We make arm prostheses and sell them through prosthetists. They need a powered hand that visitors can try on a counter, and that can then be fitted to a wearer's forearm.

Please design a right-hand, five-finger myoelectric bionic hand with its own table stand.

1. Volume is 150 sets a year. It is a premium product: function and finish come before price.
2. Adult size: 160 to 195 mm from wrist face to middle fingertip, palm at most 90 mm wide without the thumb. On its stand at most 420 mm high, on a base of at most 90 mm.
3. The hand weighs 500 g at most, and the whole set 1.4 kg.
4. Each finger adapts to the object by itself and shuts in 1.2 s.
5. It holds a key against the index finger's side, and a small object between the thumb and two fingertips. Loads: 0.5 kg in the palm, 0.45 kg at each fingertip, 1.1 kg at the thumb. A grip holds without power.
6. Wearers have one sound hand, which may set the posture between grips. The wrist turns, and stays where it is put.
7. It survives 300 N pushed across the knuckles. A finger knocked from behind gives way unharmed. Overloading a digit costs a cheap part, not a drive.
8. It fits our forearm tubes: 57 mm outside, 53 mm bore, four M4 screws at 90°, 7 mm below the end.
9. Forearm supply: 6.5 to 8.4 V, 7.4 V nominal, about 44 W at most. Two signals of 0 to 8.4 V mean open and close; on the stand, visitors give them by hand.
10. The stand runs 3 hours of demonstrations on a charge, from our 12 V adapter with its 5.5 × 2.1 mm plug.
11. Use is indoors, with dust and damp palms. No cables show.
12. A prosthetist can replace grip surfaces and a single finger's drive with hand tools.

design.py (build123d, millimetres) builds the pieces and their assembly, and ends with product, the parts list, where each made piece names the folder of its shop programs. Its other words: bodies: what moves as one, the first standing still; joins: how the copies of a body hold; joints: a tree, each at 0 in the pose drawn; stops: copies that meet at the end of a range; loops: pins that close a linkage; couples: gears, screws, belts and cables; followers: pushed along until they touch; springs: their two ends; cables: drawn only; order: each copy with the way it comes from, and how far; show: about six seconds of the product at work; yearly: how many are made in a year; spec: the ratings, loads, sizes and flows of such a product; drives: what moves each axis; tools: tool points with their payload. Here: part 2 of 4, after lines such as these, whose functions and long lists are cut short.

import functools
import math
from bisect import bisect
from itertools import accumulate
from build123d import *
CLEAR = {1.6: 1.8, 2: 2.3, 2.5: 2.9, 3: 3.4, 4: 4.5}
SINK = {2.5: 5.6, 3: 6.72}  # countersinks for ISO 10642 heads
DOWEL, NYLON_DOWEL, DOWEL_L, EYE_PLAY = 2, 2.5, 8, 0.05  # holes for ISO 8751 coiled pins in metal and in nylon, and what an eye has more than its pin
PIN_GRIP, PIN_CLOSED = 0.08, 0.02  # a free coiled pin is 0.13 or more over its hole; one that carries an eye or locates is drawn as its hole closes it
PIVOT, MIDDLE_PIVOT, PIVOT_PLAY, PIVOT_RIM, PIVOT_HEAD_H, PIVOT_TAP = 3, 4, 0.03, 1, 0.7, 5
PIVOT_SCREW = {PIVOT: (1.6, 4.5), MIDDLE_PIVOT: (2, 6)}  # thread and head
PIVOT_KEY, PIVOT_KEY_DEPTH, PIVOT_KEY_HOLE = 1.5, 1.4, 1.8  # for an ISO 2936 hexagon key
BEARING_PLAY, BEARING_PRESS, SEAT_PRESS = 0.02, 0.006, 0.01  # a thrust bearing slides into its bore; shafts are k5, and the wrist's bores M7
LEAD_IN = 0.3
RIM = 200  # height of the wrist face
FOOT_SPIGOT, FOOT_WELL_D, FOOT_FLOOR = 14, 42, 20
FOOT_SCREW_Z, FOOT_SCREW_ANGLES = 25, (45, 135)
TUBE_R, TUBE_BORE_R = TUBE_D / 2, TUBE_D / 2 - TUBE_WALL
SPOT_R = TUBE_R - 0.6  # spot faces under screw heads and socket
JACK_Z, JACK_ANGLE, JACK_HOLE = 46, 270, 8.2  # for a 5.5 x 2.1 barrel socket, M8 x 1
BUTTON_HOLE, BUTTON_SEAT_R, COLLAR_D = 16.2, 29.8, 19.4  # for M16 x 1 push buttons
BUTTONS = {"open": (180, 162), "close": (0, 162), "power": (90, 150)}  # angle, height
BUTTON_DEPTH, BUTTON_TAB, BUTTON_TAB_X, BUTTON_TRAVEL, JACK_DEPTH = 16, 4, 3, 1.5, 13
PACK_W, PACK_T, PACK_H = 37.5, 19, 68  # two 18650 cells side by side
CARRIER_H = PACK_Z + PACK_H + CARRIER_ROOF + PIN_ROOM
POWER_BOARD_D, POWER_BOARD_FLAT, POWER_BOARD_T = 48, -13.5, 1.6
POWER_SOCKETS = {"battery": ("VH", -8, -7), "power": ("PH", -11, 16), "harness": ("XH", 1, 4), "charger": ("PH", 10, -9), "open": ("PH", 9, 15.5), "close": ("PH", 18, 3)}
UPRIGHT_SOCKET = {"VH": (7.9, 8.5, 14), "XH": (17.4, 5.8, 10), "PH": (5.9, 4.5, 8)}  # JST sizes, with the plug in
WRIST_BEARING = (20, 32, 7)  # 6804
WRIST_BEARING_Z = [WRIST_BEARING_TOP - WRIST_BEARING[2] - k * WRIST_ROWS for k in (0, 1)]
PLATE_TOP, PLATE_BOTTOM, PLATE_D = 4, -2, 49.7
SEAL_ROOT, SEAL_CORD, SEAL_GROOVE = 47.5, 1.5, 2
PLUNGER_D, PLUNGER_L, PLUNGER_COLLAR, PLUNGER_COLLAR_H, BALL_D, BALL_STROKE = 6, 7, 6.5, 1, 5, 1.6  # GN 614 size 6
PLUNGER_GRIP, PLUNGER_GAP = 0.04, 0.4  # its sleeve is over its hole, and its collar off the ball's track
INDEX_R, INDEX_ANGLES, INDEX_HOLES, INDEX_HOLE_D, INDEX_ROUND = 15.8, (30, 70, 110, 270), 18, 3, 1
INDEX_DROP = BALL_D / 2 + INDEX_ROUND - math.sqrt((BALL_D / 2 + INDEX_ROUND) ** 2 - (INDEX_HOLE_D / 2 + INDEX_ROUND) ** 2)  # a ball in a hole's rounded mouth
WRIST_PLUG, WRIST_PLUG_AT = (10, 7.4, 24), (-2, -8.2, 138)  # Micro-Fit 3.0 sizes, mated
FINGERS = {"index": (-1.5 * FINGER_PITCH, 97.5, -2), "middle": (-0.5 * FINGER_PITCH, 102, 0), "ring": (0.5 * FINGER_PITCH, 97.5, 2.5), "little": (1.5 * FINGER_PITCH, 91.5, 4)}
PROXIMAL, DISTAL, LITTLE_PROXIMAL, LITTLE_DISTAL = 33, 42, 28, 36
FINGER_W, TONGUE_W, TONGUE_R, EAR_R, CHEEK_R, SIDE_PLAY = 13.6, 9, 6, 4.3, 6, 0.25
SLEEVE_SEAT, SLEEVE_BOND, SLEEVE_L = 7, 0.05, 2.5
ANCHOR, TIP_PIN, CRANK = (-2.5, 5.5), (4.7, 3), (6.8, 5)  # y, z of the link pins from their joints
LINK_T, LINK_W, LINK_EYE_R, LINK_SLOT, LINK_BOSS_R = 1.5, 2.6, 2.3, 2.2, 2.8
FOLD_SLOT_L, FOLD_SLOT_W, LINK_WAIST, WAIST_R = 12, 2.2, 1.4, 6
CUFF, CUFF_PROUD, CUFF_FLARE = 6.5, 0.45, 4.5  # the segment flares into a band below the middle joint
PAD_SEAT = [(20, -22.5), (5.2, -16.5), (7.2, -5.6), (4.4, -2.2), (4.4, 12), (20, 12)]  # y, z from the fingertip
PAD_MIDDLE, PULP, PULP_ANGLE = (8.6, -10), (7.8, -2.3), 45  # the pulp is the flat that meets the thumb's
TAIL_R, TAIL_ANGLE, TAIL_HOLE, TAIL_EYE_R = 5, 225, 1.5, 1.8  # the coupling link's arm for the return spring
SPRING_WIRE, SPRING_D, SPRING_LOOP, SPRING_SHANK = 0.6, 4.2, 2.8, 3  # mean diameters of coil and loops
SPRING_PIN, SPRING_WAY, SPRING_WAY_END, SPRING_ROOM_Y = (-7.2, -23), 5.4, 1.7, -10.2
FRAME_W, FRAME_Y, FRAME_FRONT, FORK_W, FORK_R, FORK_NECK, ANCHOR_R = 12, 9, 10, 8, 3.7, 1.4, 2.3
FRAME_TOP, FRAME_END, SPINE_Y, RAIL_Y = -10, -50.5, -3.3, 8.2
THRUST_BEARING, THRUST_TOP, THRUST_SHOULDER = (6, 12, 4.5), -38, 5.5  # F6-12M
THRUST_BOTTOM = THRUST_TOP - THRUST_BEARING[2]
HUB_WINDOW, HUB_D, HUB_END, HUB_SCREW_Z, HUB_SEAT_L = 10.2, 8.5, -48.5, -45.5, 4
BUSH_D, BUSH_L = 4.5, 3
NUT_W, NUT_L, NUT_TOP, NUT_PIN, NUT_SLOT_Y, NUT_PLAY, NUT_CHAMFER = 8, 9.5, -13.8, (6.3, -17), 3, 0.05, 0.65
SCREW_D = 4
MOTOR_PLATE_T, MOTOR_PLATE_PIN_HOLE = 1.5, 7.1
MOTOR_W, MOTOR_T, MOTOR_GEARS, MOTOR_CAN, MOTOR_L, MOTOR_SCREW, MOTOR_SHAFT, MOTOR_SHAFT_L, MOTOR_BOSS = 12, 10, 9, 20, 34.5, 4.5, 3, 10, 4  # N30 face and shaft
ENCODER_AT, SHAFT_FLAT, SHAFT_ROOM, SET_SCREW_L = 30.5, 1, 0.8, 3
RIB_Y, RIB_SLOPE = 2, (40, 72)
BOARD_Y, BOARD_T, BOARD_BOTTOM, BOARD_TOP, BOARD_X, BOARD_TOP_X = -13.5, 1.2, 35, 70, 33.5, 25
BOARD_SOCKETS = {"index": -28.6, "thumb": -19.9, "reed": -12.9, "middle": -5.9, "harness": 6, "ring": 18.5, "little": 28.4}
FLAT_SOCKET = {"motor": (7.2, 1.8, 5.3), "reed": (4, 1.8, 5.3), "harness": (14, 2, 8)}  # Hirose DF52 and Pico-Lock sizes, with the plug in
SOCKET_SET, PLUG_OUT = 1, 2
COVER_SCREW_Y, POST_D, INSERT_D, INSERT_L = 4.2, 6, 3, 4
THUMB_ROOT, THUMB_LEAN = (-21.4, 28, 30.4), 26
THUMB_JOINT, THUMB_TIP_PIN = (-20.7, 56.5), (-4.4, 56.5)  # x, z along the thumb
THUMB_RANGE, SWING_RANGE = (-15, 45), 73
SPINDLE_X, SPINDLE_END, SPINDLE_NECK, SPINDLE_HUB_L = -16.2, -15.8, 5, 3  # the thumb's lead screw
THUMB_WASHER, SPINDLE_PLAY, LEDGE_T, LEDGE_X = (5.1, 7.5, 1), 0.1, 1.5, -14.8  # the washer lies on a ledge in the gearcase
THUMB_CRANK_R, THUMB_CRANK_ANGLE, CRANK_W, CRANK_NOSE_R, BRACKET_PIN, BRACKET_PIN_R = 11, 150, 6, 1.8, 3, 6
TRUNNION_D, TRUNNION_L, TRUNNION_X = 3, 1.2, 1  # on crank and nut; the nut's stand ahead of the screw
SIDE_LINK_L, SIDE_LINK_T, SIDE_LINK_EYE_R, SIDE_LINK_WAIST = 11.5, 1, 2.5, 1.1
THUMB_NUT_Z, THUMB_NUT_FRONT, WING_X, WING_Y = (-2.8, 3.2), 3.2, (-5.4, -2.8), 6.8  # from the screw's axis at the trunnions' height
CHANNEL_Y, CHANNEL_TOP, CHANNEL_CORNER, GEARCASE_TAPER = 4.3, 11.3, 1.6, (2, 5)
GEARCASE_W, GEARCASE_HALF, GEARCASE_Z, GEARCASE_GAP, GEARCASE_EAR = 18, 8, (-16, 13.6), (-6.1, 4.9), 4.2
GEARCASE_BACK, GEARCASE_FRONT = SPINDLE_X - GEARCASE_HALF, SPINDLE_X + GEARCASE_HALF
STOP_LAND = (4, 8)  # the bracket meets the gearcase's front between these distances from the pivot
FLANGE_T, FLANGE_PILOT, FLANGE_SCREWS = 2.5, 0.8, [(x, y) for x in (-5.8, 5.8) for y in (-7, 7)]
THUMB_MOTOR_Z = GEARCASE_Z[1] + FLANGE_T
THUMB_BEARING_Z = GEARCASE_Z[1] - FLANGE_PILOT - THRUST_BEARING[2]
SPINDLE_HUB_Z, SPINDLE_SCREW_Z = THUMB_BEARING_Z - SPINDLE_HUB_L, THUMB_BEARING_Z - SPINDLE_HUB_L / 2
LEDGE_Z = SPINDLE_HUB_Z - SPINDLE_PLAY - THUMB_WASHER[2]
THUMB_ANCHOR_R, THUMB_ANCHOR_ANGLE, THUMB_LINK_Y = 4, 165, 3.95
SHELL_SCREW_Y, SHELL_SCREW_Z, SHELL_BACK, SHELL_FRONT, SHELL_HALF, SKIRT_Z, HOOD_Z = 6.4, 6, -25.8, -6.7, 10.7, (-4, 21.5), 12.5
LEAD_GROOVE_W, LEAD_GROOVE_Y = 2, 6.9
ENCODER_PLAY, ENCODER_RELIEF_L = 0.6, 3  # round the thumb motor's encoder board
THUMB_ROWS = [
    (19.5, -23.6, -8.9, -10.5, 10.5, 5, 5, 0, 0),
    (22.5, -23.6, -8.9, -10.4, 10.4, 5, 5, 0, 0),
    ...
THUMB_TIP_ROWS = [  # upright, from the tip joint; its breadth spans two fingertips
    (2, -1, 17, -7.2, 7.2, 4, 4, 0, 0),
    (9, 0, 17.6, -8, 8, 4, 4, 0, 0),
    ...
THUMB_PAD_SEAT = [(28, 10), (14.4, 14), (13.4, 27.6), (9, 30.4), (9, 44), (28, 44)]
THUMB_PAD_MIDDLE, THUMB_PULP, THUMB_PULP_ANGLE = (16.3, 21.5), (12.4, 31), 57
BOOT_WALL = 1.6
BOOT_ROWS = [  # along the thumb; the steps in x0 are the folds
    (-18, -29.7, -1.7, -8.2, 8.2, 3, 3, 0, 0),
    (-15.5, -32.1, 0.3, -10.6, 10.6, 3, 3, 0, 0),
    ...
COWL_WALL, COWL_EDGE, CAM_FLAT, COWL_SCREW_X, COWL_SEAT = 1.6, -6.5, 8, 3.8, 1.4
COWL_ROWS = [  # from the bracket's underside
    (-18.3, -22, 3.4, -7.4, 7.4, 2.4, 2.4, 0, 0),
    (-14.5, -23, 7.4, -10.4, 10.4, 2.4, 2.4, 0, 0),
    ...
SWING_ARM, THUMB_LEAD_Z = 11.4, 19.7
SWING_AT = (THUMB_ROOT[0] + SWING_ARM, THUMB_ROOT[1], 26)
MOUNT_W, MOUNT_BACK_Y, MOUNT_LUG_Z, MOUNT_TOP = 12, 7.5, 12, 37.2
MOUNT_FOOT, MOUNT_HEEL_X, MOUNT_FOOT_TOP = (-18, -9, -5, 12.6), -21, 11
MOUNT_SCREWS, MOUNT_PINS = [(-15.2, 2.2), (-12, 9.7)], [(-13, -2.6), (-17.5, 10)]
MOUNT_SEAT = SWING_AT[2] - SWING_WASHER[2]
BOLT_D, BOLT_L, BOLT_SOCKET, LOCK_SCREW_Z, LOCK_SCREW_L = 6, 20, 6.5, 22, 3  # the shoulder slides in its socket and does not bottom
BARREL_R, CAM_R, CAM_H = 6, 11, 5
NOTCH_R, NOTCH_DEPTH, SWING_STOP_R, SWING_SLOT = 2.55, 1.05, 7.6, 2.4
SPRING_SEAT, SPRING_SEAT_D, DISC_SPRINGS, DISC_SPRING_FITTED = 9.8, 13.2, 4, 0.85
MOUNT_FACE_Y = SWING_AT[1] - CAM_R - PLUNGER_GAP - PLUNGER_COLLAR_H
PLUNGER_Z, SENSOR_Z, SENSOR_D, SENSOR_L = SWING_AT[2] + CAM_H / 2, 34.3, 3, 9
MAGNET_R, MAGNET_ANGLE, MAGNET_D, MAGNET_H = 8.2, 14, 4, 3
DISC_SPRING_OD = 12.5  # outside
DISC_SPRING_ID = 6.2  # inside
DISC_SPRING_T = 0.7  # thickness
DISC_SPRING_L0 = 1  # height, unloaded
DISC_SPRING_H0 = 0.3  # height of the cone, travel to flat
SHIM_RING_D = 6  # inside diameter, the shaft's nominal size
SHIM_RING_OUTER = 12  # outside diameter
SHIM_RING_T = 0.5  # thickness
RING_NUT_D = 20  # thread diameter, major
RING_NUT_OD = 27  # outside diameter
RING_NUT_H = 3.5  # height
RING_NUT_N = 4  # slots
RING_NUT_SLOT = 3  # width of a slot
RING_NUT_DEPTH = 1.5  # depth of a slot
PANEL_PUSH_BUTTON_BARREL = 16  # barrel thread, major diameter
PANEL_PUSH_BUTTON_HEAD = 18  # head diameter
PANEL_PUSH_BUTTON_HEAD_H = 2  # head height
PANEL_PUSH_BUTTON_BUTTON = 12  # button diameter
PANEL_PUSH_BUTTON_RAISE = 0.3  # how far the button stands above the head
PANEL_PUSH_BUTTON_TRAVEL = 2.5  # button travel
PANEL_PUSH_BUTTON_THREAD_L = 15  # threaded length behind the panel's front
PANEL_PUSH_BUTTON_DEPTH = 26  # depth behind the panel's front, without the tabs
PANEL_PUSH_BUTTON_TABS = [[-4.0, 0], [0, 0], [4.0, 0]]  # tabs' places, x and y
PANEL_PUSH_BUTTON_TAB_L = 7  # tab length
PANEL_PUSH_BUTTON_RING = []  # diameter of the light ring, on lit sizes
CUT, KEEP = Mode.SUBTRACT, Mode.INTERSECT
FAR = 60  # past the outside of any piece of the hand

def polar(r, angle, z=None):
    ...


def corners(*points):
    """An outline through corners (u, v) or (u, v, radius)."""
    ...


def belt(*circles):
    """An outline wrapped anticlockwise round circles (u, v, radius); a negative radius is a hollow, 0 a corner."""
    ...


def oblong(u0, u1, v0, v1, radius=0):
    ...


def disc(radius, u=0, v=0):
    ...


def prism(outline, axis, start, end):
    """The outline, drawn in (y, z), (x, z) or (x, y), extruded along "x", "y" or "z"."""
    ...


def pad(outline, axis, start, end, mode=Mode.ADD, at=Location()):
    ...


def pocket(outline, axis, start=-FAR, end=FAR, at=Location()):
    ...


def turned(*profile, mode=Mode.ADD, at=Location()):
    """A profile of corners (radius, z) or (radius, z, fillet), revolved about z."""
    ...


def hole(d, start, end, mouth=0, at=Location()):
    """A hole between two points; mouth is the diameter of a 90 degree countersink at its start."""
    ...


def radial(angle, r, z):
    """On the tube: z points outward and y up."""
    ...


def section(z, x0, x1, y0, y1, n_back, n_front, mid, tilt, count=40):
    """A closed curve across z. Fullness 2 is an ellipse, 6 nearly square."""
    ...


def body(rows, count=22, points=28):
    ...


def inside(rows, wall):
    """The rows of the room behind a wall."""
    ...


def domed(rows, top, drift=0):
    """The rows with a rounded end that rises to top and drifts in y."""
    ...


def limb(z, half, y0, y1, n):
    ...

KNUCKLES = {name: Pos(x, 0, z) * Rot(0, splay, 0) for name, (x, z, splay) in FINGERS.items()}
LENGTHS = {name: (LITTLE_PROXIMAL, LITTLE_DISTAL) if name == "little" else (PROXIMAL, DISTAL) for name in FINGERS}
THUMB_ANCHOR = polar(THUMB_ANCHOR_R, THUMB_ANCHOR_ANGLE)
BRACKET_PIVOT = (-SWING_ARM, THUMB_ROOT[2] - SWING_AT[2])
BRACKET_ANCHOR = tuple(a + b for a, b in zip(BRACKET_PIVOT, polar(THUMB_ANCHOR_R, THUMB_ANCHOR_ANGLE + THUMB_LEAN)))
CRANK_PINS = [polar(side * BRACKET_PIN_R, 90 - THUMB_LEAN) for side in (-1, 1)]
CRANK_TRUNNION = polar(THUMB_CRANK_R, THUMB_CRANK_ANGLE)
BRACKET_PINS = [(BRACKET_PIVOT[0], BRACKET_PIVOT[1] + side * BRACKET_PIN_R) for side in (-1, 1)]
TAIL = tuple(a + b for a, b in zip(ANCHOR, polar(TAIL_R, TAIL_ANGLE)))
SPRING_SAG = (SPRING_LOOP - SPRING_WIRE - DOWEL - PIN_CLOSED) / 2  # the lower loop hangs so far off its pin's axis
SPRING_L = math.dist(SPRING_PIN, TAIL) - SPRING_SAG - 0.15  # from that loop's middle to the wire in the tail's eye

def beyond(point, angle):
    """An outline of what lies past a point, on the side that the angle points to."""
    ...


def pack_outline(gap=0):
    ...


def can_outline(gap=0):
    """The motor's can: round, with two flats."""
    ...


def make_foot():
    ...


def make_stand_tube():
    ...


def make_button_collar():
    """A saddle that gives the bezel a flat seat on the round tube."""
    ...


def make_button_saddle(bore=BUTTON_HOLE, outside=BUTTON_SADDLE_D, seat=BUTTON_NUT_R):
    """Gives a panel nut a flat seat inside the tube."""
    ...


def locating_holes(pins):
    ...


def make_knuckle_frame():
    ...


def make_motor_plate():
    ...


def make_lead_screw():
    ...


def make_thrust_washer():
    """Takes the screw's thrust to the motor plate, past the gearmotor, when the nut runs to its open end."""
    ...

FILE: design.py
def make_drive_nut():
    """Slides between the frame's spine and rails, which keep it from turning and take the tilt of the offset link."""
    back, front, bottom = SPINE_Y + NUT_PLAY, RAIL_Y - NUT_PLAY, NUT_TOP - NUT_L
    with BuildPart() as nut:
        pad(oblong(back, front, bottom, NUT_TOP), "x", -NUT_W / 2, NUT_W / 2)
        chamfer(nut.edges().filter_by(Axis.X), NUT_CHAMFER)
        pocket(oblong(-LINK_SLOT / 2, LINK_SLOT / 2, NUT_SLOT_Y, FAR), "z")
        hole(SCREW_D, (0, 0, NUT_TOP), (0, 0, bottom))
        hole(DOWEL, (NUT_W / 2, *NUT_PIN), (-NUT_W / 2, *NUT_PIN))
    return nut.part


def eyed_link(length, far_pin, tail=None):
    """An eye on a 2 mm pin at the origin, and one on far_pin; tail is the place of a third eye, for a spring."""
    with BuildPart() as link:
        with BuildSketch() as flat:
            Rectangle(length, LINK_W, align=(Align.MIN, Align.CENTER))
            with Locations((0, 0), (length, 0)):
                Circle(LINK_EYE_R)
            fillet(flat.vertices().filter_by(lambda v: 0 < v.X < length), 1)
            if tail:
                add(belt((0, 0, LINK_EYE_R), (*tail, TAIL_EYE_R)))
                add(disc(TAIL_HOLE / 2, *tail), mode=CUT)
            Circle((DOWEL + EYE_PLAY) / 2, mode=CUT)
            with Locations((length, 0)):
                Circle((far_pin + EYE_PLAY) / 2, mode=CUT)
        extrude(amount=LINK_T)
    return link.part


def waist(x, width):
    """The two hollows that narrow a link, for a belt."""
    return [(x, side * (width / 2 + WAIST_R), -WAIST_R) for side in (-1, 1)]


def make_drive_link():
    """It only pulls: a knock on the finger's back slides its slot over the nut's pin, and the finger folds and springs back.
    Its waist parts at 880 N, 60 N on a straight fingertip, before bearing, pins or nylon are harmed."""
    length = math.dist(NUT_PIN, CRANK)
    slot_end, (below, above) = (FOLD_SLOT_L, 0, LINK_EYE_R), waist((FOLD_SLOT_L + length) / 2, LINK_WAIST)
    with BuildPart() as link:
        pad(belt((0, 0, LINK_EYE_R), slot_end, below, (length, 0, LINK_EYE_R), above, slot_end), "z", 0, LINK_T)
        pocket(belt(*[((FOLD_SLOT_W - DOWEL - EYE_PLAY) / 2 + x, 0, FOLD_SLOT_W / 2) for x in (0, FOLD_SLOT_L)]), "z")
        pocket(disc((NYLON_DOWEL + EYE_PLAY) / 2, length), "z")
    return link.part


def make_coupling_link(length=PROXIMAL):
    """The return spring pulls on its tail, behind the anchor."""
    run = Vector(TIP_PIN[0], length + TIP_PIN[1]) - Vector(ANCHOR)
    return eyed_link(run.length, NYLON_DOWEL, polar(TAIL_R, TAIL_ANGLE - math.degrees(math.atan2(run.Y, run.X))))


def make_little_coupling_link():
    return make_coupling_link(LITTLE_PROXIMAL)


# Fingers

def pivot_seats(d, axis, u, v):
    """The bore for a pivot pin, with a spot face for its head and one for its screw."""
    pocket(disc(d / 2, u, v), axis)
    for side in (-1, 1):
        pocket(disc(d / 2 + PIVOT_RIM + 0.25, u, v), axis, side * FINGER_W / 2, side * FAR)


def make_proximal_finger(length=PROXIMAL):
    shaft = lambda z, more=0, n=2.8: limb(z, 6.8 + more, -7.4 - more, 7 + more, n)
    rows = [limb(-7, 7.3, -7.4, 9.4, 4.5), limb(5, 7.3, -7.5, 9.5, 4.2), limb(11, 7, -7.6, 8.6, 3), shaft(length - 11), shaft(length - CUFF + 1)]
    cuff = [shaft(length - CUFF - CUFF_FLARE, -0.25), shaft(length - CUFF, CUFF_PROUD, 3), shaft(length + 5, CUFF_PROUD, 4.5)]
    side = belt((0, 0, CHEEK_R), (*CRANK, LINK_BOSS_R), (8.2, length - 14, 0), (0, length, EAR_R), (-5.2, length - 6.5, 3), (-8.2, 9, 0), (-2.7, 1, 4.8))
    fork, tongue, roof = FORK_W / 2 + SIDE_PLAY, TONGUE_W / 2 + SIDE_PLAY, ANCHOR[1] + ANCHOR_R + 0.5
    with BuildPart() as segment:
        add(body(rows, 14))
        add(Solid.make_loft([section(*row, 28) for row in cuff], ruled=True))
        pad(side, "x", -FAR, FAR, KEEP)
        pocket(corners((-12, -12), (12, -12), (12, FORK_NECK + 0.4), (4.6, FORK_NECK + 0.4), (-1.2, roof, 1.5), (-12, roof)), "x", -fork, fork)  # room for the knuckle fork
        pocket(corners((-12, 9), (-12, -4.6), (-4.8, -4.6), (-1.4, -7.4), (12, -11.2), (12, 9)), "x", -tongue, tongue, Pos(0, 0, length))  # room for the outer segment
        pocket(oblong(-LINK_SLOT / 2, LINK_SLOT / 2, -6, 5.6, 0.5), "z")  # way of the coupling link
        pocket(belt((*CRANK, LINK_EYE_R + 0.5), (CRANK[0] - 0.5, 0, LINK_EYE_R + 0.5), (14, CRANK[1], LINK_EYE_R + 1.6)), "x", -LINK_SLOT / 2, LINK_SLOT / 2)
        pocket(disc(SLEEVE_SEAT / 2), "x")
        pivot_seats(MIDDLE_PIVOT, "x", 0, length)
        pocket(disc(NYLON_DOWEL / 2, *CRANK), "x")
        pocket(disc(1.2, *ANCHOR), "x", 0, FAR)  # lets the anchor pin in
    return segment.part


def make_little_proximal_finger():
    return make_proximal_finger(LITTLE_PROXIMAL)


def make_knuckle_sleeve():
    """Spreads the knuckle pin's load over the nylon cheek."""
    r = (SLEEVE_SEAT - SLEEVE_BOND) / 2
    with BuildPart() as sleeve:
        turned((PIVOT / 2, 0), (r, 0), (r, SLEEVE_L - LEAD_IN), (r - LEAD_IN / 2, SLEEVE_L), (PIVOT / 2, SLEEVE_L))
    return sleeve.part


@functools.cache
def distal_skin(length):
    rows = [(-7, -6, 6, -6.6, 7.6, 2.8, 3.6, 0.3, 0), (4, -6.3, 6.3, -6.8, 7.6, 2.8, 3.6, 0.2, 0), limb(10, 6.4, -6.7, 7, 2.6), limb(length - 19, 6.1, -5.8, 6.8, 2.5),
            limb(length - 11, 5.8, -3.6, 8.4, 2.6), limb(length - 4.2, 5.6, -1, 9.8, 2.6)]
    return body(domed(rows, length, 1.4), 34)


def make_distal_finger(length=DISTAL):
    shoulder = belt((-12, -12, 0), (14, -12, 0), (14, 12.2, 0), (-3.2, 3.7, 0), (-12, 3.7, 0))
    with BuildPart() as segment:
        add(distal_skin(length))
        pad(belt((0, 0, TONGUE_R), (*TIP_PIN, LINK_BOSS_R), (14, 24, 0), (14, FAR, 0), (-12, FAR, 0), (-12, 24, 0)), "x", -FAR, FAR, KEEP)
        for side in (-1, 1):
            pocket(shoulder, "x", side * TONGUE_W / 2, side * FAR)
            pocket(disc(EAR_R + 0.5), "x", side * TONGUE_W / 2, side * FAR)
        pocket(corners((-1.5, -9), (14, -9), (14, 8.5), (1, 6, 1.5), (-1.5, 0)), "x", -LINK_SLOT / 2, LINK_SLOT / 2)
        pocket(disc((MIDDLE_PIVOT + EYE_PLAY) / 2), "x")
        pocket(disc(NYLON_DOWEL / 2, *TIP_PIN), "x")
        pocket(corners(*PAD_SEAT), "x", at=Pos(0, 0, length))
    return segment.part


def make_little_distal_finger():
    return make_distal_finger(LITTLE_DISTAL)


def make_finger_pad():
    """Wraps over the fingertip, which is its origin."""
    with BuildPart() as grip:
        add(Pos(0, 0, -DISTAL) * distal_skin(DISTAL))
        pad(corners(*PAD_SEAT), "x", -FAR, FAR, KEEP)
        pocket(beyond(PULP, PULP_ANGLE), "x")
    return grip.part


def make_pivot_pin(length=FINGER_W, d=PIVOT):
    """A key in its head holds it while its end screw is turned."""
    r, head = (d - PIVOT_PLAY) / 2, d / 2 + PIVOT_RIM
    with BuildPart() as pin:
        turned((0, -length), (r - 0.15, -length), (r, LEAD_IN - length), (r, 0), (head, 0), (head, PIVOT_HEAD_H - LEAD_IN), (head - LEAD_IN, PIVOT_HEAD_H), (0, PIVOT_HEAD_H))
        hole(PIVOT_SCREW[d][0], (0, 0, -length), (0, 0, PIVOT_TAP - length))
        hole(PIVOT_KEY - 0.05, (0, 0, PIVOT_HEAD_H), (0, 0, PIVOT_HEAD_H - PIVOT_KEY_HOLE))
        with BuildSketch(Plane.XY.offset(PIVOT_HEAD_H)):
            RegularPolygon(PIVOT_KEY / 2, 6, major_radius=False)
        extrude(amount=-PIVOT_KEY_DEPTH, mode=CUT)
    return pin.part


def make_middle_pivot_pin():
    return make_pivot_pin(d=MIDDLE_PIVOT)


def make_thumb_pivot_pin():
    return make_pivot_pin(GEARCASE_W)


# Thumb

def make_thumb_mount():
    (x, y, _), (left, right, back, front), half = SWING_AT, MOUNT_FOOT, MOUNT_W / 2
    side = corners((MOUNT_BACK_Y, PLATE_TOP), (front, PLATE_TOP), (front, MOUNT_LUG_Z), (y + half, MOUNT_LUG_Z), (y + half, MOUNT_SEAT), (MOUNT_FACE_Y, MOUNT_SEAT),
                   (MOUNT_FACE_Y, MOUNT_TOP), (MOUNT_BACK_Y, MOUNT_TOP))
    with BuildPart() as mount:
        pad(side, "x", x - half, x + half)
        pad(belt((x, -FAR, half), (x, y, half)), "z", 0, FAR, KEEP)
        pad(corners((left, back, 2), (right, back, 2), (right, MOUNT_BACK_Y, 4.2), (x + half, MOUNT_BACK_Y), (x + half, front), (MOUNT_HEEL_X, front), (left, RIB_Y + 1, 5)), "z", PLATE_TOP, MOUNT_FOOT_TOP)
        hole(5, (x, y, MOUNT_SEAT), (x, y, MOUNT_LUG_Z))
        hole(BOLT_D, (x, y, MOUNT_SEAT), (x, y, MOUNT_SEAT - BOLT_SOCKET), BOLT_D + 2 * LEAD_IN)
        hole(3, (x, y + half, LOCK_SCREW_Z), (x, y, LOCK_SCREW_Z))
        hole(DOWEL, (x, y - SWING_STOP_R, MOUNT_SEAT), (x, y - SWING_STOP_R, MOUNT_LUG_Z))
        hole(PLUNGER_D, (x, MOUNT_BACK_Y, PLUNGER_Z), (x, MOUNT_FACE_Y, PLUNGER_Z))
        hole(SENSOR_D + 0.1, (x, MOUNT_BACK_Y, SENSOR_Z), (x, MOUNT_FACE_Y, SENSOR_Z))
        for u, v in MOUNT_SCREWS:
            hole(3, (u, v, PLATE_TOP), (u, v, MOUNT_FOOT_TOP + 1))
        locating_holes(MOUNT_PINS)
    return mount.part


def cheek_outline():
    """Round about the pivot, with a land for each end of the thumb's flexion."""
    def land(flexion, z):
        p = Vector(BRACKET_PIVOT) + Vector(GEARCASE_FRONT, z).rotate(Axis.Z, THUMB_LEAN - flexion)
        return p.X, p.Y, 0

    shut, opened, edge = [land(THUMB_RANGE[1], z) for z in STOP_LAND[::-1]], [land(THUMB_RANGE[0], -z) for z in STOP_LAND], -MOUNT_W / 2 - 0.8
    return belt(*shut, (*BRACKET_PIVOT, -GEARCASE_FRONT - 0.3), *opened, (edge, -4, 0), (edge, 0, 0), (0, 0, 0), (0, shut[0][1], 0))


def make_thumb_bracket():
    lost = math.degrees((SWING_SLOT - DOWEL) / 2 / SWING_STOP_R)
    with BuildPart() as bracket:
        with BuildSketch():  # the cam, with a notch for each of the two positions and the stop slot
            Circle(CAM_R)
            add(oblong(-BARREL_R, FAR, -FAR, CAM_FLAT, BARREL_R), mode=KEEP)
            with Locations(*[polar(CAM_R - NOTCH_DEPTH + NOTCH_R, angle - 90) for angle in (0, SWING_RANGE)]):
                Circle(NOTCH_R, mode=CUT)
            SlotArc(Edge.make_three_point_arc(*[polar(SWING_STOP_R, angle - 90) for angle in (lost, SWING_RANGE / 2, SWING_RANGE - lost)]), SWING_SLOT, mode=CUT)
        extrude(amount=CAM_H)
        pad(belt((0, 0, BARREL_R), (-BARREL_R, -BARREL_R, 0)), "z", 0, SPRING_SEAT)
        pad(cheek_outline(), "y", -BARREL_R, -CRANK_W / 2)
        pocket(disc(SPRING_SEAT_D / 2), "z", SPRING_SEAT, FAR)
        hole(BOLT_D + 0.05, (0, 0, SPRING_SEAT), (0, 0, 0), BOLT_D + 0.65)
        hole(MAGNET_D + 0.1, polar(MAGNET_R, MAGNET_ANGLE, CAM_H), polar(MAGNET_R, MAGNET_ANGLE, CAM_H - MAGNET_H))
        hole(2, (COWL_SCREW_X, CAM_FLAT, CAM_H / 2), (COWL_SCREW_X, CAM_FLAT - 4.2, CAM_H / 2))
        pocket(disc(PIVOT / 2, *BRACKET_PIVOT), "y")
        pocket(disc(DOWEL / 2 + 0.2, *BRACKET_ANCHOR), "y")  # lets the link's pin be driven out
        for pin in BRACKET_PINS:
            pocket(disc(BRACKET_PIN / 2, *pin), "y")
    return bracket.part


def make_thumb_cowl():
    """Swings with the bracket; covers bolt, springs, cam and crank, and keeps the motor's lead on the flexion and swing axes."""
    rows, screw, lug = inside(COWL_ROWS, COWL_WALL), (COWL_SCREW_X, CAM_H / 2), MOUNT_W / 2 + 0.6
    with BuildPart() as room:
        add(body([(rows[0][0] + COWL_WALL, *rows[0][1:]), *rows[1:-1], (rows[-1][0] - COWL_WALL, *rows[-1][1:])], 18))
        pocket(oblong(0.5, 7.2, -0.5, CAM_H + 1, 1), "y", CAM_FLAT, FAR)
        pocket(oblong(0, 7, CAM_H + 0.15, CAM_H + 1.6), "y", BARREL_R + 0.8, FAR)
    with BuildPart() as cowl:
        add(body(COWL_ROWS, 18))
        add(room.part, mode=CUT)
        pocket(corners((-FAR, -FAR), (COWL_EDGE, -FAR), (COWL_EDGE, -12, 4), (-19.8, 3.2, 7), (-15.4, 16, 3), (COWL_EDGE, 16, 2), (COWL_EDGE, FAR), (-FAR, FAR)), "y")
        pocket(corners((-FAR, -FAR), (lug, -FAR), (lug, lug, 5), (-FAR, lug)), "z", MOUNT_LUG_Z - SWING_AT[2] - 0.6, MOUNT_TOP - SWING_AT[2] + 0.6, Rot(0, 0, SWING_RANGE))  # clears the mount
        pocket(oblong(-FAR, FAR, -FAR, -1), "z", -FAR, THUMB_LEAD_Z + 1.2)
        hole(CLEAR[2], (screw[0], CAM_FLAT, screw[1]), (screw[0], FAR, screw[1]))
        hole(4.2, (screw[0], CAM_FLAT + COWL_SEAT, screw[1]), (screw[0], FAR, screw[1]))
    return cowl.part


def trunnions(u, v, axis):
    pad(disc((TRUNNION_D - EYE_PLAY) / 2, u, v), axis, -CRANK_W / 2 - TRUNNION_L, CRANK_W / 2 + TRUNNION_L)


def make_thumb_crank():
    """Pinned to the bracket; the thumb's pivot pin runs in its bore."""
    with BuildPart() as crank:
        pad(belt((*CRANK_TRUNNION, CRANK_NOSE_R), (*CRANK_PINS[0], BRACKET_PIN + 0.4), (0, 0, BRACKET_PIN + 0.8), (*CRANK_PINS[1], BRACKET_PIN + 0.4)), "z", -CRANK_W / 2, CRANK_W / 2)
        trunnions(*CRANK_TRUNNION, "z")
        pocket(disc(PIVOT / 2), "z")
        pocket(disc(DOWEL / 2, *THUMB_ANCHOR), "z")
        for pin in CRANK_PINS:
            pocket(disc(BRACKET_PIN / 2, *pin), "z")
    return crank.part


def make_thumb_lead_screw():
    r, neck, hub, seat = SCREW_D / 2, SPINDLE_NECK / 2, HUB_D / 2, (THRUST_BEARING[0] + BEARING_PRESS) / 2
    step, top = LEDGE_Z - LEAD_IN, THUMB_BEARING_Z + HUB_SEAT_L
    with BuildPart() as screw:
        turned((0, SPINDLE_END), (r - 0.5, SPINDLE_END), (r, SPINDLE_END + 0.5), (r, step), (neck - LEAD_IN, step), (neck, LEDGE_Z), (neck, SPINDLE_HUB_Z), (hub, SPINDLE_HUB_Z),
               (hub, THUMB_BEARING_Z), (seat, THUMB_BEARING_Z), (seat, top - LEAD_IN), (seat - LEAD_IN, top), (0, top))
        hole(MOTOR_SHAFT, (0, 0, top), (0, 0, THUMB_MOTOR_Z - MOTOR_SHAFT_L - SHAFT_ROOM), MOTOR_SHAFT + 2 * LEAD_IN)
        hole(2, (hub, 0, SPINDLE_SCREW_Z), (0, 0, SPINDLE_SCREW_Z))
    return screw.part


def make_thumb_thrust_washer():
    """Takes the screw's pull to the gearcase when the thumb opens, or is knocked on its back."""
    return make_ring(*THUMB_WASHER[:2], 0, THUMB_WASHER[2])


def make_thumb_drive_nut():
    """Its wings slide in the gearcase's slots, which keep it from turning and take the links' side pull."""
    back, (low, top) = WING_X[0] + NUT_PLAY, THUMB_NUT_Z
    with BuildPart() as nut:
        for front, half, corner in ((WING_X[1] - NUT_PLAY, WING_Y, 1), (THUMB_NUT_FRONT, CRANK_W / 2, LEAD_IN)):
            pad(corners((back, low, LEAD_IN), (front, low, LEAD_IN), (front, top, corner), (back, top, 1)), "y", -half, half)
        trunnions(TRUNNION_X, 0, "y")
        pocket(disc(SCREW_D / 2), "z")
    return nut.part


def make_thumb_drive_link():
    """One of a pair; their waists part at 920 N, 135 N on the pad, before bearing, screw or mount are harmed."""
    below, above = waist(SIDE_LINK_L / 2, SIDE_LINK_WAIST)
    with BuildPart() as link:
        pad(belt((0, 0, SIDE_LINK_EYE_R), below, (SIDE_LINK_L, 0, SIDE_LINK_EYE_R), above), "z", 0, SIDE_LINK_T)
        for x in (0, SIDE_LINK_L):
            pocket(disc(TRUNNION_D / 2, x), "z")
    return link.part


def make_thumb_gearcase():
    back, front, (low, top), seat = GEARCASE_BACK, GEARCASE_FRONT, GEARCASE_Z, THRUST_BEARING[1] + BEARING_PLAY
    half, (inset, rise), slot, slot_r = GEARCASE_W / 2, GEARCASE_TAPER, SPINDLE_X + sum(WING_X) / 2, (WING_X[1] - WING_X[0]) / 2
    side = belt((back + 1, low + 1, 1), (front - 4, low + 4, 4), (front + 2.2, -7.6, -2.2), (0, 0, GEARCASE_EAR), (front + 2.2, 7.6, -2.2), (front, top, 0), (back, top, 0))
    with BuildPart() as case:
        pad(side, "y", -half, half)
        pad(corners((inset - half, low), (half - inset, low), (half, low + rise), (half, top), (-half, top), (-half, low + rise)), "x", -FAR, FAR, KEEP)
        pocket(oblong(*GEARCASE_GAP, -FAR, FAR), "x", front, FAR)
        pocket(oblong(-CHANNEL_Y, CHANNEL_Y, -FAR, LEDGE_Z - LEDGE_T, CHANNEL_CORNER), "x", SPINDLE_X + WING_X[0], front)  # channel for the nut
        pocket(oblong(-CHANNEL_Y, CHANNEL_Y, -FAR, CHANNEL_TOP, CHANNEL_CORNER), "x", LEDGE_X, front)  # window for crank and links
        pocket(belt((slot, -FAR, slot_r), (slot, LEDGE_Z - LEDGE_T - slot_r - 0.1, slot_r)), "y")  # slots for the nut's wings
        hole(seat, (SPINDLE_X, 0, top), (SPINDLE_X, 0, LEDGE_Z), seat + 2 * LEAD_IN)
        hole(THRUST_SHOULDER, (SPINDLE_X, 0, LEDGE_Z), (SPINDLE_X, 0, 0))
        pocket(disc(PIVOT / 2), "y")
        for u, v in FLANGE_SCREWS:
            hole(2, (SPINDLE_X + u, v, top), (SPINDLE_X + u, v, top - 4.2))
        for v in (-SHELL_SCREW_Y, SHELL_SCREW_Y):
            hole(2, (back, v, SHELL_SCREW_Z), (back + 4.2, v, SHELL_SCREW_Z))
    return case.part


def make_motor_flange():
    """Carries the thumb's motor; its pilot centres it in the gearcase and takes the grip's thrust from the bearing."""
    with BuildPart() as flange:
        with BuildSketch():
            RectangleRounded(2 * GEARCASE_HALF, GEARCASE_W, 1)
            with Locations(*FLANGE_SCREWS):
                Circle(CLEAR[2] / 2, mode=CUT)
        extrude(amount=FLANGE_T)
        pad(disc((THRUST_BEARING[1] - PIVOT_PLAY) / 2), "z", -FLANGE_PILOT, 0)
        with BuildSketch(Plane.XY.offset(FLANGE_T - MOTOR_PLATE_T)):  # clears the motor's screws
            Rectangle(FAR, 4.2)
        extrude(amount=-FAR, mode=CUT)
        pocket(disc(MOTOR_BOSS / 2 + 0.1), "z")
        for x in (-MOTOR_SCREW, MOTOR_SCREW):
            pocket(disc(CLEAR[1.6] / 2, x), "z")
    return flange.part

def make_thumb_shell():
    back, front, tongue, groove = GEARCASE_BACK, GEARCASE_FRONT, TONGUE_W / 2 + SIDE_PLAY, LEAD_GROOVE_W / 2
    end, on_motor, (hem, waist) = THUMB_MOTOR_Z + MOTOR_L + 1.4, Pos(SPINDLE_X, 0, 0), SKIRT_Z
    with BuildPart() as shell:
        add(body(THUMB_ROWS, 18))
        pad(belt((-35, 0, 0), (-5.7, 0, 0), (-5.7, end - 4, 0), (*THUMB_JOINT, EAR_R), (-24.5, end - 4, 0), (-35, 34, 0)), "y", -FAR, FAR, KEEP)
        pad(oblong(SHELL_BACK, SHELL_FRONT, -SHELL_HALF, SHELL_HALF, 2), "z", hem, waist)
        pad(corners((front, HOOD_Z), (-1, HOOD_Z), (-1, HOOD_Z + 1.5), (SHELL_FRONT, waist), (front, waist)), "y", GEARCASE_GAP[0], THUMB_LINK_Y - 1.3)  # hood over the crank
        pocket(oblong(front - 1, FAR, -FAR, HOOD_Z), "y")
        pocket(oblong(back, front + 0.2, -GEARCASE_W / 2 - 0.2, GEARCASE_W / 2 + 0.2), "z", hem, THUMB_MOTOR_Z + 0.2)
        for u, v in FLANGE_SCREWS:
            pocket(belt((u, v, 2.15), (u / 2, v / 2, 2.15)), "z", 0, THUMB_MOTOR_Z + 2.4, on_motor)
        pocket(oblong(-MOTOR_W / 2 - 0.25, MOTOR_W / 2 + 0.25, -MOTOR_T / 2 - 0.3, MOTOR_T / 2 + 0.3), "z", 8, THUMB_MOTOR_Z + MOTOR_GEARS + 0.4, on_motor)
        pocket(can_outline(0.25), "z", 8, end - 1, on_motor)
        # Under load the shell leans on the motor's steel can, and stays clear of the encoder board behind it.
        can_end = THUMB_MOTOR_Z + MOTOR_GEARS + MOTOR_CAN
        pocket(can_outline(ENCODER_PLAY), "z", can_end, can_end + ENCODER_RELIEF_L, on_motor)
        pocket(oblong(-FAR, FAR, end, 2 * FAR), "y", -tongue, tongue)
        # The motor's lead lies in a groove that is open to the motor's pocket, so the shell slides over both.
        pocket(corners((0, hem), (9.2, hem), (9.5, waist), (LEAD_GROOVE_Y, waist + 10), (LEAD_GROOVE_Y, end - 4), (0, end - 4)), "x", -groove, groove, on_motor)
        pocket(oblong(SPINDLE_X - groove, FAR, -FAR, waist - 1), "y", GEARCASE_W / 2 - 1, FAR)
        pivot_seats(PIVOT, "y", *THUMB_JOINT)
        for y in (-SHELL_SCREW_Y, SHELL_SCREW_Y):
            hole(CLEAR[2], (SHELL_BACK, y, SHELL_SCREW_Z), (back, y, SHELL_SCREW_Z))
    return shell.part


def make_thumb_tip():
    """Drawn upright; lean turns the thumb's own directions into it."""
    lean, arm = Rot(0, -THUMB_LEAN, 0), THUMB_TIP_PIN[0] - THUMB_JOINT[0]
    with BuildPart() as tip:
        add(body(THUMB_TIP_ROWS, 26))
        pocket(corners((-9, -FAR), (FAR, -FAR), (FAR, -2.8), (arm - 2.5, -2.8), (arm - 6, -0.6), (-9, -0.6)), "y", at=lean)
        for side in (-1, 1):
            pocket(belt((0, 0, EAR_R + 0.5), (0, -9, 0), (arm - 3, -9, 0), (arm - 3, -0.4, 0)), "y", side * TONGUE_W / 2, side * FAR, lean)
        pad(belt((0, 0, EAR_R - 0.3), (6, 7, 3)), "y", -TONGUE_W / 2, TONGUE_W / 2)
        pocket(belt((arm, 0, LINK_EYE_R + 0.5), (arm, -9, 6)), "y", THUMB_LINK_Y - 1, THUMB_LINK_Y + 1, lean)
        pocket(disc((PIVOT + EYE_PLAY) / 2), "y")
        pocket(disc(DOWEL / 2, arm, 0), "y", at=lean)
        pocket(corners(*THUMB_PAD_SEAT), "y")
    return tip.part


def make_thumb_pad():
    """Its front holds a key against the index finger's side; its pulp meets the pulps of the index and middle fingers."""
    with BuildPart() as grip:
        add(body(THUMB_TIP_ROWS, 26))
        pad(corners(*THUMB_PAD_SEAT), "y", -FAR, FAR, KEEP)
        pocket(beyond(THUMB_PULP, THUMB_PULP_ANGLE), "y")
    return grip.part


def make_thumb_link():
    return eyed_link(math.dist(THUMB_ANCHOR, THUMB_TIP_PIN), DOWEL)


def boot_solids():
    """The boot's outside, its room, and all that lies past its open side."""
    cheek, case, rim = SHELL_HALF - 0.5, GEARCASE_W / 2 + 0.2, GEARCASE_FRONT - 0.6
    toe, floor = case - GEARCASE_TAPER[0], GEARCASE_Z[0] - 0.5
    rows = [(z, x0, x1, max(y0, -cheek), min(y1, cheek), *rest) for z, x0, x1, y0, y1, *rest in inside(BOOT_ROWS, BOOT_WALL)]
    with BuildPart() as room:
        add(body([(rows[1][0] - 0.7, *rows[1][1:]), *rows[2:-1]], 24))
        pad(oblong(SHELL_BACK, 10, -SHELL_HALF, SHELL_HALF, 2), "z", SKIRT_Z[0] - 0.5, SKIRT_Z[1] + 0.3)
        pad(oblong(SHELL_BACK + 2, 10, -SHELL_HALF, SHELL_HALF, 2), "z", SKIRT_Z[1], 27)
        pad(corners((-toe, floor), (toe, floor), (case, floor + GEARCASE_TAPER[1]), (case, 0), (-case, 0), (-case, floor + GEARCASE_TAPER[1])), "x", GEARCASE_BACK - 0.4, 9)
        pad(oblong(GEARCASE_BACK, 9, -9.6, 9.6, 5), "z", 24.5, 34)
    past = prism(corners((-21, -FAR), (FAR, -FAR), (FAR, FAR), (-14.7, FAR), (-14.7, 27, 6), (rim, 19, 6), (rim, -7, 6), (-21, -19.5)), "y", -FAR, FAR)
    return body(BOOT_ROWS, 30), room.part, past


def make_thumb_boot():
    skin, room, past = boot_solids()
    with BuildPart() as boot:
        add(skin)
        add(room, mode=CUT)
        add(past, mode=CUT)
    return boot.part


# Bought pieces

def socket_screw(d, length, head, key):
    """A shank under a head's profile, with a hexagon socket."""
    top = head[-1][1]
    with BuildPart() as screw:
        turned((0, -length), (0.38 * d, -length), (d / 2, 0.12 * d - length), *head, (0, top))
        with BuildSketch(Plane.XY.offset(top)):
            RegularPolygon(key / 2, 6, major_radius=False)
        extrude(amount=-0.35 * d, mode=CUT)
    return screw.part


def make_cap_screw(d, length):
    r, key = {1.6: (1.5, 1.5), 2: (1.9, 1.5), 3: (2.75, 2.5)}[d]
    return socket_screw(d, length, [(d / 2, 0), (r, 0), (r, 0.9 * d), (r - 0.1 * d, d)], key)


def make_countersunk_screw(d, length):
    return socket_screw(d, length, [(d / 2, (d - SINK[d]) / 2), (SINK[d] / 2, 0)], d - 1)


def make_button_screw(length):
    return socket_screw(4, length, [(2, 0), (3.8, 0), (3.8, 0.35), (3, 1.7, 3), (1.55, 2.2)], 2.5)


def make_pivot_screw(d, head):
    return socket_screw(d, 4, [(d / 2, 0), (head / 2, 0), (head / 2, 0.4), (head / 2 - 0.3, PIVOT_HEAD_H)], {1.6: 0.9, 2: 1.3}[d])


def make_set_screw(d, length):
    return socket_screw(d, length, [(d / 2, 0)], {2: 0.9, 3: 1.5}[d])


def make_shoulder_screw():
    return socket_screw(5, 9.5, [(2.5, -2.4), (1.95, -2.4), (1.95, 0), (BOLT_D / 2, 0), (BOLT_D / 2, BOLT_L), (5, BOLT_L), (5, BOLT_L + 4.1), (4.6, BOLT_L + 4.5)], 3)


def make_rod(length, d):
    with BuildPart() as rod:
        Cylinder(d / 2, length, align=(Align.CENTER, Align.CENTER, Align.MIN))
        chamfer(rod.edges().filter_by(GeomType.CIRCLE), 0.2)
    return rod.part


def make_coiled_pin(length, d=DOWEL, over=PIN_CLOSED):
    r, bore, taper = (d + over) / 2, 0.39 * d, 0.25 * d
    with BuildPart() as pin:
        turned((bore, 0), (r - 0.1, 0), (r, taper), (r, length - taper), (r - 0.1, length), (bore, length))
    return pin.part


def make_ring(bore, outside, start, end):
    with BuildPart() as ring:
        with BuildSketch(Plane.XY.offset(start)):
            Circle(outside / 2)
            Circle(bore / 2, mode=CUT)
        extrude(amount=end - start)
    return ring.part


def make_bush():
    r = BUSH_D / 2
    with BuildPart() as bush:
        turned((PIVOT / 2, 0), (r - 0.2, 0), (r, 0.6), (r, BUSH_L - 0.6), (r - 0.2, BUSH_L), (PIVOT / 2, BUSH_L))
    return bush.part


def make_bearing(bore, outside, width):
    """Inner ring, and outer ring with its shields."""
    race = bore + 0.32 * (outside - bore)
    with BuildPart() as outer:
        shield, rim = race / 2 + 0.05, (outside - 0.32 * (outside - bore)) / 2
        turned((shield, 0.3), (rim, 0.3), (rim, 0), (outside / 2, 0), (outside / 2, width), (rim, width), (rim, width - 0.3), (shield, width - 0.3))
    return make_ring(bore, race, 0, width), outer.part


def make_thrust_bearing(bore, outside, height):
    """Shaft ring, and housing ring with the cage of balls."""
    ring, small, large = 0.3 * height, bore / 2 + 0.1, outside / 2
    with BuildPart() as housing:
        turned((small + 0.3, ring), (large - 0.3, ring), (large - 0.3, height - ring), (large, height - ring), (large, height), (small, height), (small, height - ring), (small + 0.3, height - ring))
    return make_ring(bore, outside - 0.2, 0, ring), housing.part


def make_o_ring():
    with BuildPart() as ring:
        Torus((SEAL_ROOT + SEAL_CORD) / 2, SEAL_CORD / 2)
    return ring.part


def make_disc_spring_disc():
    with BuildPart() as disc:
        with BuildSketch(Plane.XZ):  # the cone's section; T is measured upright, so that L0 = H0 + T
            Polygon((DISC_SPRING_OD / 2, 0), (DISC_SPRING_OD / 2, DISC_SPRING_T), (DISC_SPRING_ID / 2, DISC_SPRING_L0), (DISC_SPRING_ID / 2, DISC_SPRING_H0), align=None)
            fillet(vertices(), 0.12 * DISC_SPRING_T)
        revolve(axis=Axis.Z)
    return disc.part


def make_shim_ring_ring():
    with BuildPart() as ring:
        with BuildSketch():
            Circle(SHIM_RING_OUTER / 2)
            Circle(SHIM_RING_D / 2 + 0.03, mode=Mode.SUBTRACT)  # the hole runs a little over the shaft
        extrude(amount=SHIM_RING_T)
    return ring.part


def make_panel_push_button_body():
    with BuildPart() as body:
        with Locations((0, 0, PANEL_PUSH_BUTTON_HEAD_H / 2)):
            Cylinder(PANEL_PUSH_BUTTON_HEAD / 2, PANEL_PUSH_BUTTON_HEAD_H)
        chamfer(body.edges().sort_by(Axis.Z)[-1], 0.8)
        with Locations((0, 0, -PANEL_PUSH_BUTTON_THREAD_L / 2)):
            Cylinder(PANEL_PUSH_BUTTON_BARREL / 2, PANEL_PUSH_BUTTON_THREAD_L)
        with Locations((0, 0, -PANEL_PUSH_BUTTON_DEPTH / 2)):
            Cylinder(PANEL_PUSH_BUTTON_BARREL / 2 - 1, PANEL_PUSH_BUTTON_DEPTH)  # plastic switch block
        with Locations(*[(x, y, -PANEL_PUSH_BUTTON_DEPTH - PANEL_PUSH_BUTTON_TAB_L / 2) for x, y in PANEL_PUSH_BUTTON_TABS]):
            Box(0.5, 2.2 if PANEL_PUSH_BUTTON_BARREL < 14 else 2.8, PANEL_PUSH_BUTTON_TAB_L)
        with Locations(*[Location((x, y, -PANEL_PUSH_BUTTON_DEPTH - PANEL_PUSH_BUTTON_TAB_L + 2), (0, 90, 0)) for x, y in PANEL_PUSH_BUTTON_TABS]):
            Cylinder(0.6, 1, mode=Mode.SUBTRACT)
        for ring in PANEL_PUSH_BUTTON_RING:  # light ring round the button
            with Locations((0, 0, PANEL_PUSH_BUTTON_HEAD_H)):
                Cylinder(ring / 2, 0.5, mode=Mode.SUBTRACT)
        with Locations((0, 0, PANEL_PUSH_BUTTON_HEAD_H - 2.6 - PANEL_PUSH_BUTTON_TRAVEL)):
            Cylinder(PANEL_PUSH_BUTTON_BUTTON / 2 + 0.1, 9, align=(Align.CENTER, Align.CENTER, Align.MIN), mode=Mode.SUBTRACT)
    return body.part


def make_panel_push_button_button():
    with BuildPart() as button:
        with Locations((0, 0, PANEL_PUSH_BUTTON_HEAD_H - 2.5)):
            Cylinder(PANEL_PUSH_BUTTON_BUTTON / 2, 2.5 + PANEL_PUSH_BUTTON_RAISE, align=(Align.CENTER, Align.CENTER, Align.MIN))
        fillet(button.edges().sort_by(Axis.Z)[-1], 0.25)
    return button.part


def make_ring_nut_nut():
    with BuildPart() as nut:
        Cylinder(RING_NUT_OD / 2, RING_NUT_H, align=(Align.CENTER, Align.CENTER, Align.MIN))
        chamfer(nut.edges(), 0.3)
        with Locations((0, 0, RING_NUT_H / 2)):
            Cylinder(RING_NUT_D / 2, RING_NUT_H, mode=Mode.SUBTRACT)  # thread, at its major diameter
            with PolarLocations(RING_NUT_OD / 2, RING_NUT_N):
                Box(2 * RING_NUT_DEPTH, RING_NUT_SLOT, RING_NUT_H, mode=Mode.SUBTRACT)
    return nut.part


def make_gearmotor():
    end = -MOTOR_GEARS - MOTOR_CAN
    with BuildPart() as motor:
        pad(oblong(-MOTOR_W / 2, MOTOR_W / 2, -MOTOR_T / 2, MOTOR_T / 2, 0.6), "z", -MOTOR_GEARS, 0)
        pad(disc(MOTOR_BOSS / 2), "z", 0, 0.8)
        pad(can_outline(), "z", end, -MOTOR_GEARS)
        pad(disc(2.5), "z", 2 - MOTOR_L, end)
        pad(can_outline(), "z", -ENCODER_AT - 0.5, -ENCODER_AT + 0.5)  # encoder board
        pad(disc(3.8), "z", -MOTOR_L, 2 - MOTOR_L)  # encoder magnet
        hole(MOTOR_SHAFT + 0.06, (0, 0, 0.8), (0, 0, -4.6))
        hole(7, (0, 0, -1.6), (0, 0, -4.6))
        for x in (-MOTOR_SCREW, MOTOR_SCREW):
            hole(1.6, (x, 0, 0), (x, 0, -2.2))
    return motor.part


def make_gearmotor_shaft():
    with BuildPart() as shaft:
        turned((0, -4.5), (3.3, -4.5), (3.3, -1.7), (MOTOR_SHAFT / 2, -1.7), (MOTOR_SHAFT / 2, MOTOR_SHAFT_L - 0.2), (MOTOR_SHAFT / 2 - 0.2, MOTOR_SHAFT_L), (0, MOTOR_SHAFT_L))
        pocket(oblong(SHAFT_FLAT, 3, -3, 3), "z", 1, FAR)
    return shaft.part


def make_finger_spring():
    """Extension spring along z: a loop round the pin at the origin, and, across it, a loop on a shank for the link's tail."""
    r, wire, loop = SPRING_D / 2, SPRING_WIRE / 2, SPRING_LOOP / 2
    eye = SPRING_L - loop
    start, end = loop + wire + 0.1, eye - loop - SPRING_SHANK
    with BuildPart() as spring:
        turned((r - wire, start), (r + wire, start), (r + wire, end), (r - wire, end))
        for z, tip in ((start + SPRING_WIRE, loop), (end - SPRING_WIRE, eye - loop)):
            pad(oblong(-wire, r, z - wire, z + wire), "y", -wire, wire)
            pad(disc(0.9 * wire), "z", z, tip)
        with Locations(Rot(0, 90, 0), Pos(0, 0, eye) * Rot(90, 0, 0)):
            Torus(loop, wire)
    return spring.part


def make_plunger_body():
    """Its collar seats on z = 0."""
    r, bore, end, collar, top = (PLUNGER_D + PLUNGER_GRIP) / 2, BALL_D / 2 + 0.05, PLUNGER_COLLAR_H - PLUNGER_L, PLUNGER_COLLAR / 2, PLUNGER_COLLAR_H
    with BuildPart() as plunger:
        turned((0, end), (r - 0.4, end), (r, end + 0.6), (r, 0), (collar, 0), (collar, top), (bore - 0.1, top), (bore - 0.1, top - 0.15), (bore, top - 0.15), (bore, end + 0.5), (0, end + 0.5))
    return plunger.part


def make_plunger_ball():
    """Its crown is on z = 0."""
    with BuildPart() as ball:
        with Locations((0, 0, -BALL_D / 2)):
            Sphere(BALL_D / 2)
    return ball.part


def make_button_body():
    with BuildPart() as button:
        turned((0, -BUTTON_DEPTH), (7, -BUTTON_DEPTH), (7, -11), (8, -11), (8, 0), (9, 0), (9, 0.8), (7.8, 1.8), (6.1, 1.8), (6.1, -1 - BUTTON_TRAVEL), (0, -1 - BUTTON_TRAVEL))
        with Locations(*[(x, 0, -BUTTON_DEPTH - BUTTON_TAB / 2) for x in (-BUTTON_TAB_X, BUTTON_TAB_X)]):
            Box(0.5, 2.8, BUTTON_TAB)
    return button.part


def make_button_cap():
    with BuildPart() as cap:
        turned((0, -1), (6, -1), (6, 2.2), (3, 3.2, 12), (0, 3.2))
    return cap.part


def make_panel_nut(d, flats, height):
    with BuildPart() as nut:
        with BuildSketch():
            RegularPolygon(flats / 2, 6, major_radius=False)
            Circle(d / 2, mode=CUT)
        extrude(amount=height)
    return nut.part


def make_charging_socket():
    with BuildPart() as jack:
        turned((0, -JACK_DEPTH), (3.25, -JACK_DEPTH), (3.25, -8), (4, -8), (4, 0), (5, 0), (5, 1.6), (4.6, 2), (2.85, 2), (2.85, -7.5), (1, -7.5), (1, 1, 0.8), (0, 1))
    return jack.part


def make_battery_pack():
    with BuildPart() as pack:
        pad(pack_outline(), "z", 0, PACK_H)
        fillet(pack.edges().filter_by(Plane.XY), 1)
    return pack.part


def make_upright_socket(kind):
    """A shrouded header with its keyed plug in it."""
    w, t, h = UPRIGHT_SOCKET[kind]
    with BuildPart() as socket:
        pad(oblong(-w / 2, w / 2, -t / 2, t / 2), "z", 0, h - 2.5)
        pad(oblong(0.6 - w / 2, w / 2 - 0.6, 0.6 - t / 2, t / 2 - 1), "z", h - 2.5, h)
        pad(oblong(-1, 1, 0, t / 2), "z", h - 2.5, h - 1)
    return socket.part


def make_flat_socket(kind):
    """A side-entry socket with its keyed plug in it; the mouth is at y = 0 and faces -y."""
    w, h, length = FLAT_SOCKET[kind]
    with BuildPart() as socket:
        pad(oblong(-w / 2, w / 2, 0, length - PLUG_OUT), "z", 0, h)
        pad(oblong(0.5 - w / 2, w / 2 - 0.5, -PLUG_OUT, 0), "z", 0.2, h - 0.2)
    return socket.part


def make_wrist_plug():
    """A plug latched into its receptacle."""
    w, t, length = WRIST_PLUG
    with BuildPart() as pair:
        pad(oblong(-w / 2, w / 2, -t / 2, t / 2, 0.5), "z", 0, length)
        pad(oblong(-1.7, 1.7, -t / 2 - 2.5, 0), "z", length / 2, length - 2)
    return pair.part


# Places on the stand

HAND = Pos(0, 0, RIM)
KNUCKLE = {name: HAND * place for name, place in KNUCKLES.items()}
MIDDLE = {name: KNUCKLE[name] * Pos(0, 0, LENGTHS[name][0]) for name in FINGERS}
LONG_FINGERS = list(FINGERS)[:3]
SWING = HAND * Pos(*SWING_AT)
THUMB = HAND * Pos(*THUMB_ROOT) * Rot(0, -THUMB_LEAN, 0)
SPINDLE = THUMB * Pos(SPINDLE_X, 0, 0)
THUMB_MOTOR = SPINDLE * Pos(0, 0, THUMB_MOTOR_Z) * Rot(0, 180, 0)
THUMB_TIP = THUMB * Pos(THUMB_JOINT[0], 0, THUMB_JOINT[1]) * Rot(0, THUMB_LEAN, 0)
CARRIER = Pos(0, 0, FOOT_FLOOR)
POWER_BOARD = CARRIER * Pos(0, 0, CARRIER_H)
MAIN_BOARD = HAND * Pos(0, BOARD_Y, 0) * Rot(90, 0, 0)
BUTTON = {name: radial(angle, BUTTON_SEAT_R, z) for name, (angle, z) in BUTTONS.items()}
JACK = radial(JACK_ANGLE, SPOT_R, JACK_Z)
POWER_SOCKET = {name: POWER_BOARD * Pos(x, y, POWER_BOARD_T) for name, (_, x, y) in POWER_SOCKETS.items()}
BOARD_SOCKET = {name: MAIN_BOARD * Pos(x, BOARD_BOTTOM + SOCKET_SET, BOARD_T) for name, x in BOARD_SOCKETS.items()}
TO_X, TO_MINUS_X, TO_Y, TO_MINUS_Y, DOWN = Rot(0, 90, 0), Rot(0, -90, 0), Rot(-90, 0, 0), Rot(90, 0, 0), Rot(180, 0, 0)
THUMB_CRANK = THUMB * TO_MINUS_Y
SPRING = Plane((0, *SPRING_PIN), x_dir=(1, 0, 0), z_dir=(0, TAIL[0] - SPRING_PIN[0], TAIL[1] - SPRING_PIN[1])).offset(SPRING_SAG).location  # from its knuckle
# Each ball plunger, and how deep its ball lies in its notch or hole
PLUNGERS = [(HAND * Pos(SWING_AT[0], MOUNT_FACE_Y, PLUNGER_Z) * TO_Y, NOTCH_DEPTH), *((HAND * Pos(polar(INDEX_R, a, PLATE_BOTTOM)) * DOWN, INDEX_DROP) for a in INDEX_ANGLES)]


def link_at(start, end, thickness=LINK_T):
    """A link in a finger's middle plane, between two points (y, z)."""
    return Plane((-thickness / 2, *start), x_dir=(0, end[0] - start[0], end[1] - start[1]), z_dir=(1, 0, 0)).location


if __name__ == "__main__":
    cap_screw = functools.cache(make_cap_screw)
    coiled_pin = functools.cache(make_coiled_pin)
    upright_socket = functools.cache(make_upright_socket)
    flat_socket = functools.cache(make_flat_socket)
    button_screw, set_screw = make_button_screw(8), make_set_screw(2, SET_SCREW_L)
    pivot_screw, middle_screw = make_pivot_screw(*PIVOT_SCREW[PIVOT]), make_pivot_screw(*PIVOT_SCREW[MIDDLE_PIVOT])
    wrist_screw, frame_screw = make_countersunk_screw(3, 12), make_countersunk_screw(2.5, 8)
    insert, bush = make_ring(2, INSERT_D, -INSERT_L, 0), make_bush()
    collar, button_body, button_cap, button_nut = make_button_collar(), make_button_body(), make_button_cap(), make_panel_nut(16, 18, 3)
    wrist_inner, wrist_outer = make_bearing(*WRIST_BEARING)
    shaft_ring, housing_ring = make_thrust_bearing(*THRUST_BEARING)
    saddle, plunger_body, plunger_ball = make_button_saddle(), make_plunger_body(), make_plunger_ball()
    frame, motor_plate, lead_screw, drive_nut = make_knuckle_frame(), make_motor_plate(), make_lead_screw(), make_drive_nut()
    motor, motor_shaft, spring = make_gearmotor(), make_gearmotor_shaft(), make_finger_spring()
    drive_link, coupling_link, pivot_pin, middle_pin = make_drive_link(), make_coupling_link(), make_pivot_pin(), make_middle_pivot_pin()
    proximal, distal, finger_pad = make_proximal_finger(), make_distal_finger(), make_finger_pad()
    thrust_washer, sleeve, disc_spring, side_link = make_thrust_washer(), make_knuckle_sleeve(), make_disc_spring_disc(), make_thumb_drive_link()
    knuckles, middles, sides = list(KNUCKLE.values()), list(MIDDLE.values()), (-1, 1)
    wrist_bearings = [HAND * Pos(0, 0, z) for z in WRIST_BEARING_Z]
    screw_bearings = [*(k * Pos(0, 0, THRUST_BOTTOM) for k in knuckles), SPINDLE * Pos(0, 0, THUMB_BEARING_Z)]
    grip_buttons = [BUTTON["open"], BUTTON["close"]]
    spring_stack = SWING * Pos(0, 0, SPRING_SEAT + SHIM_RING_T)
    assembly = Compound(children=[
        Location() * make_foot(),  # Foot-1
        Location() * make_stand_tube(),  # Stand tube-1
        *[radial(a, TUBE_R, FOOT_SCREW_Z) * button_screw for a in FOOT_SCREW_ANGLES],  # Tube screw
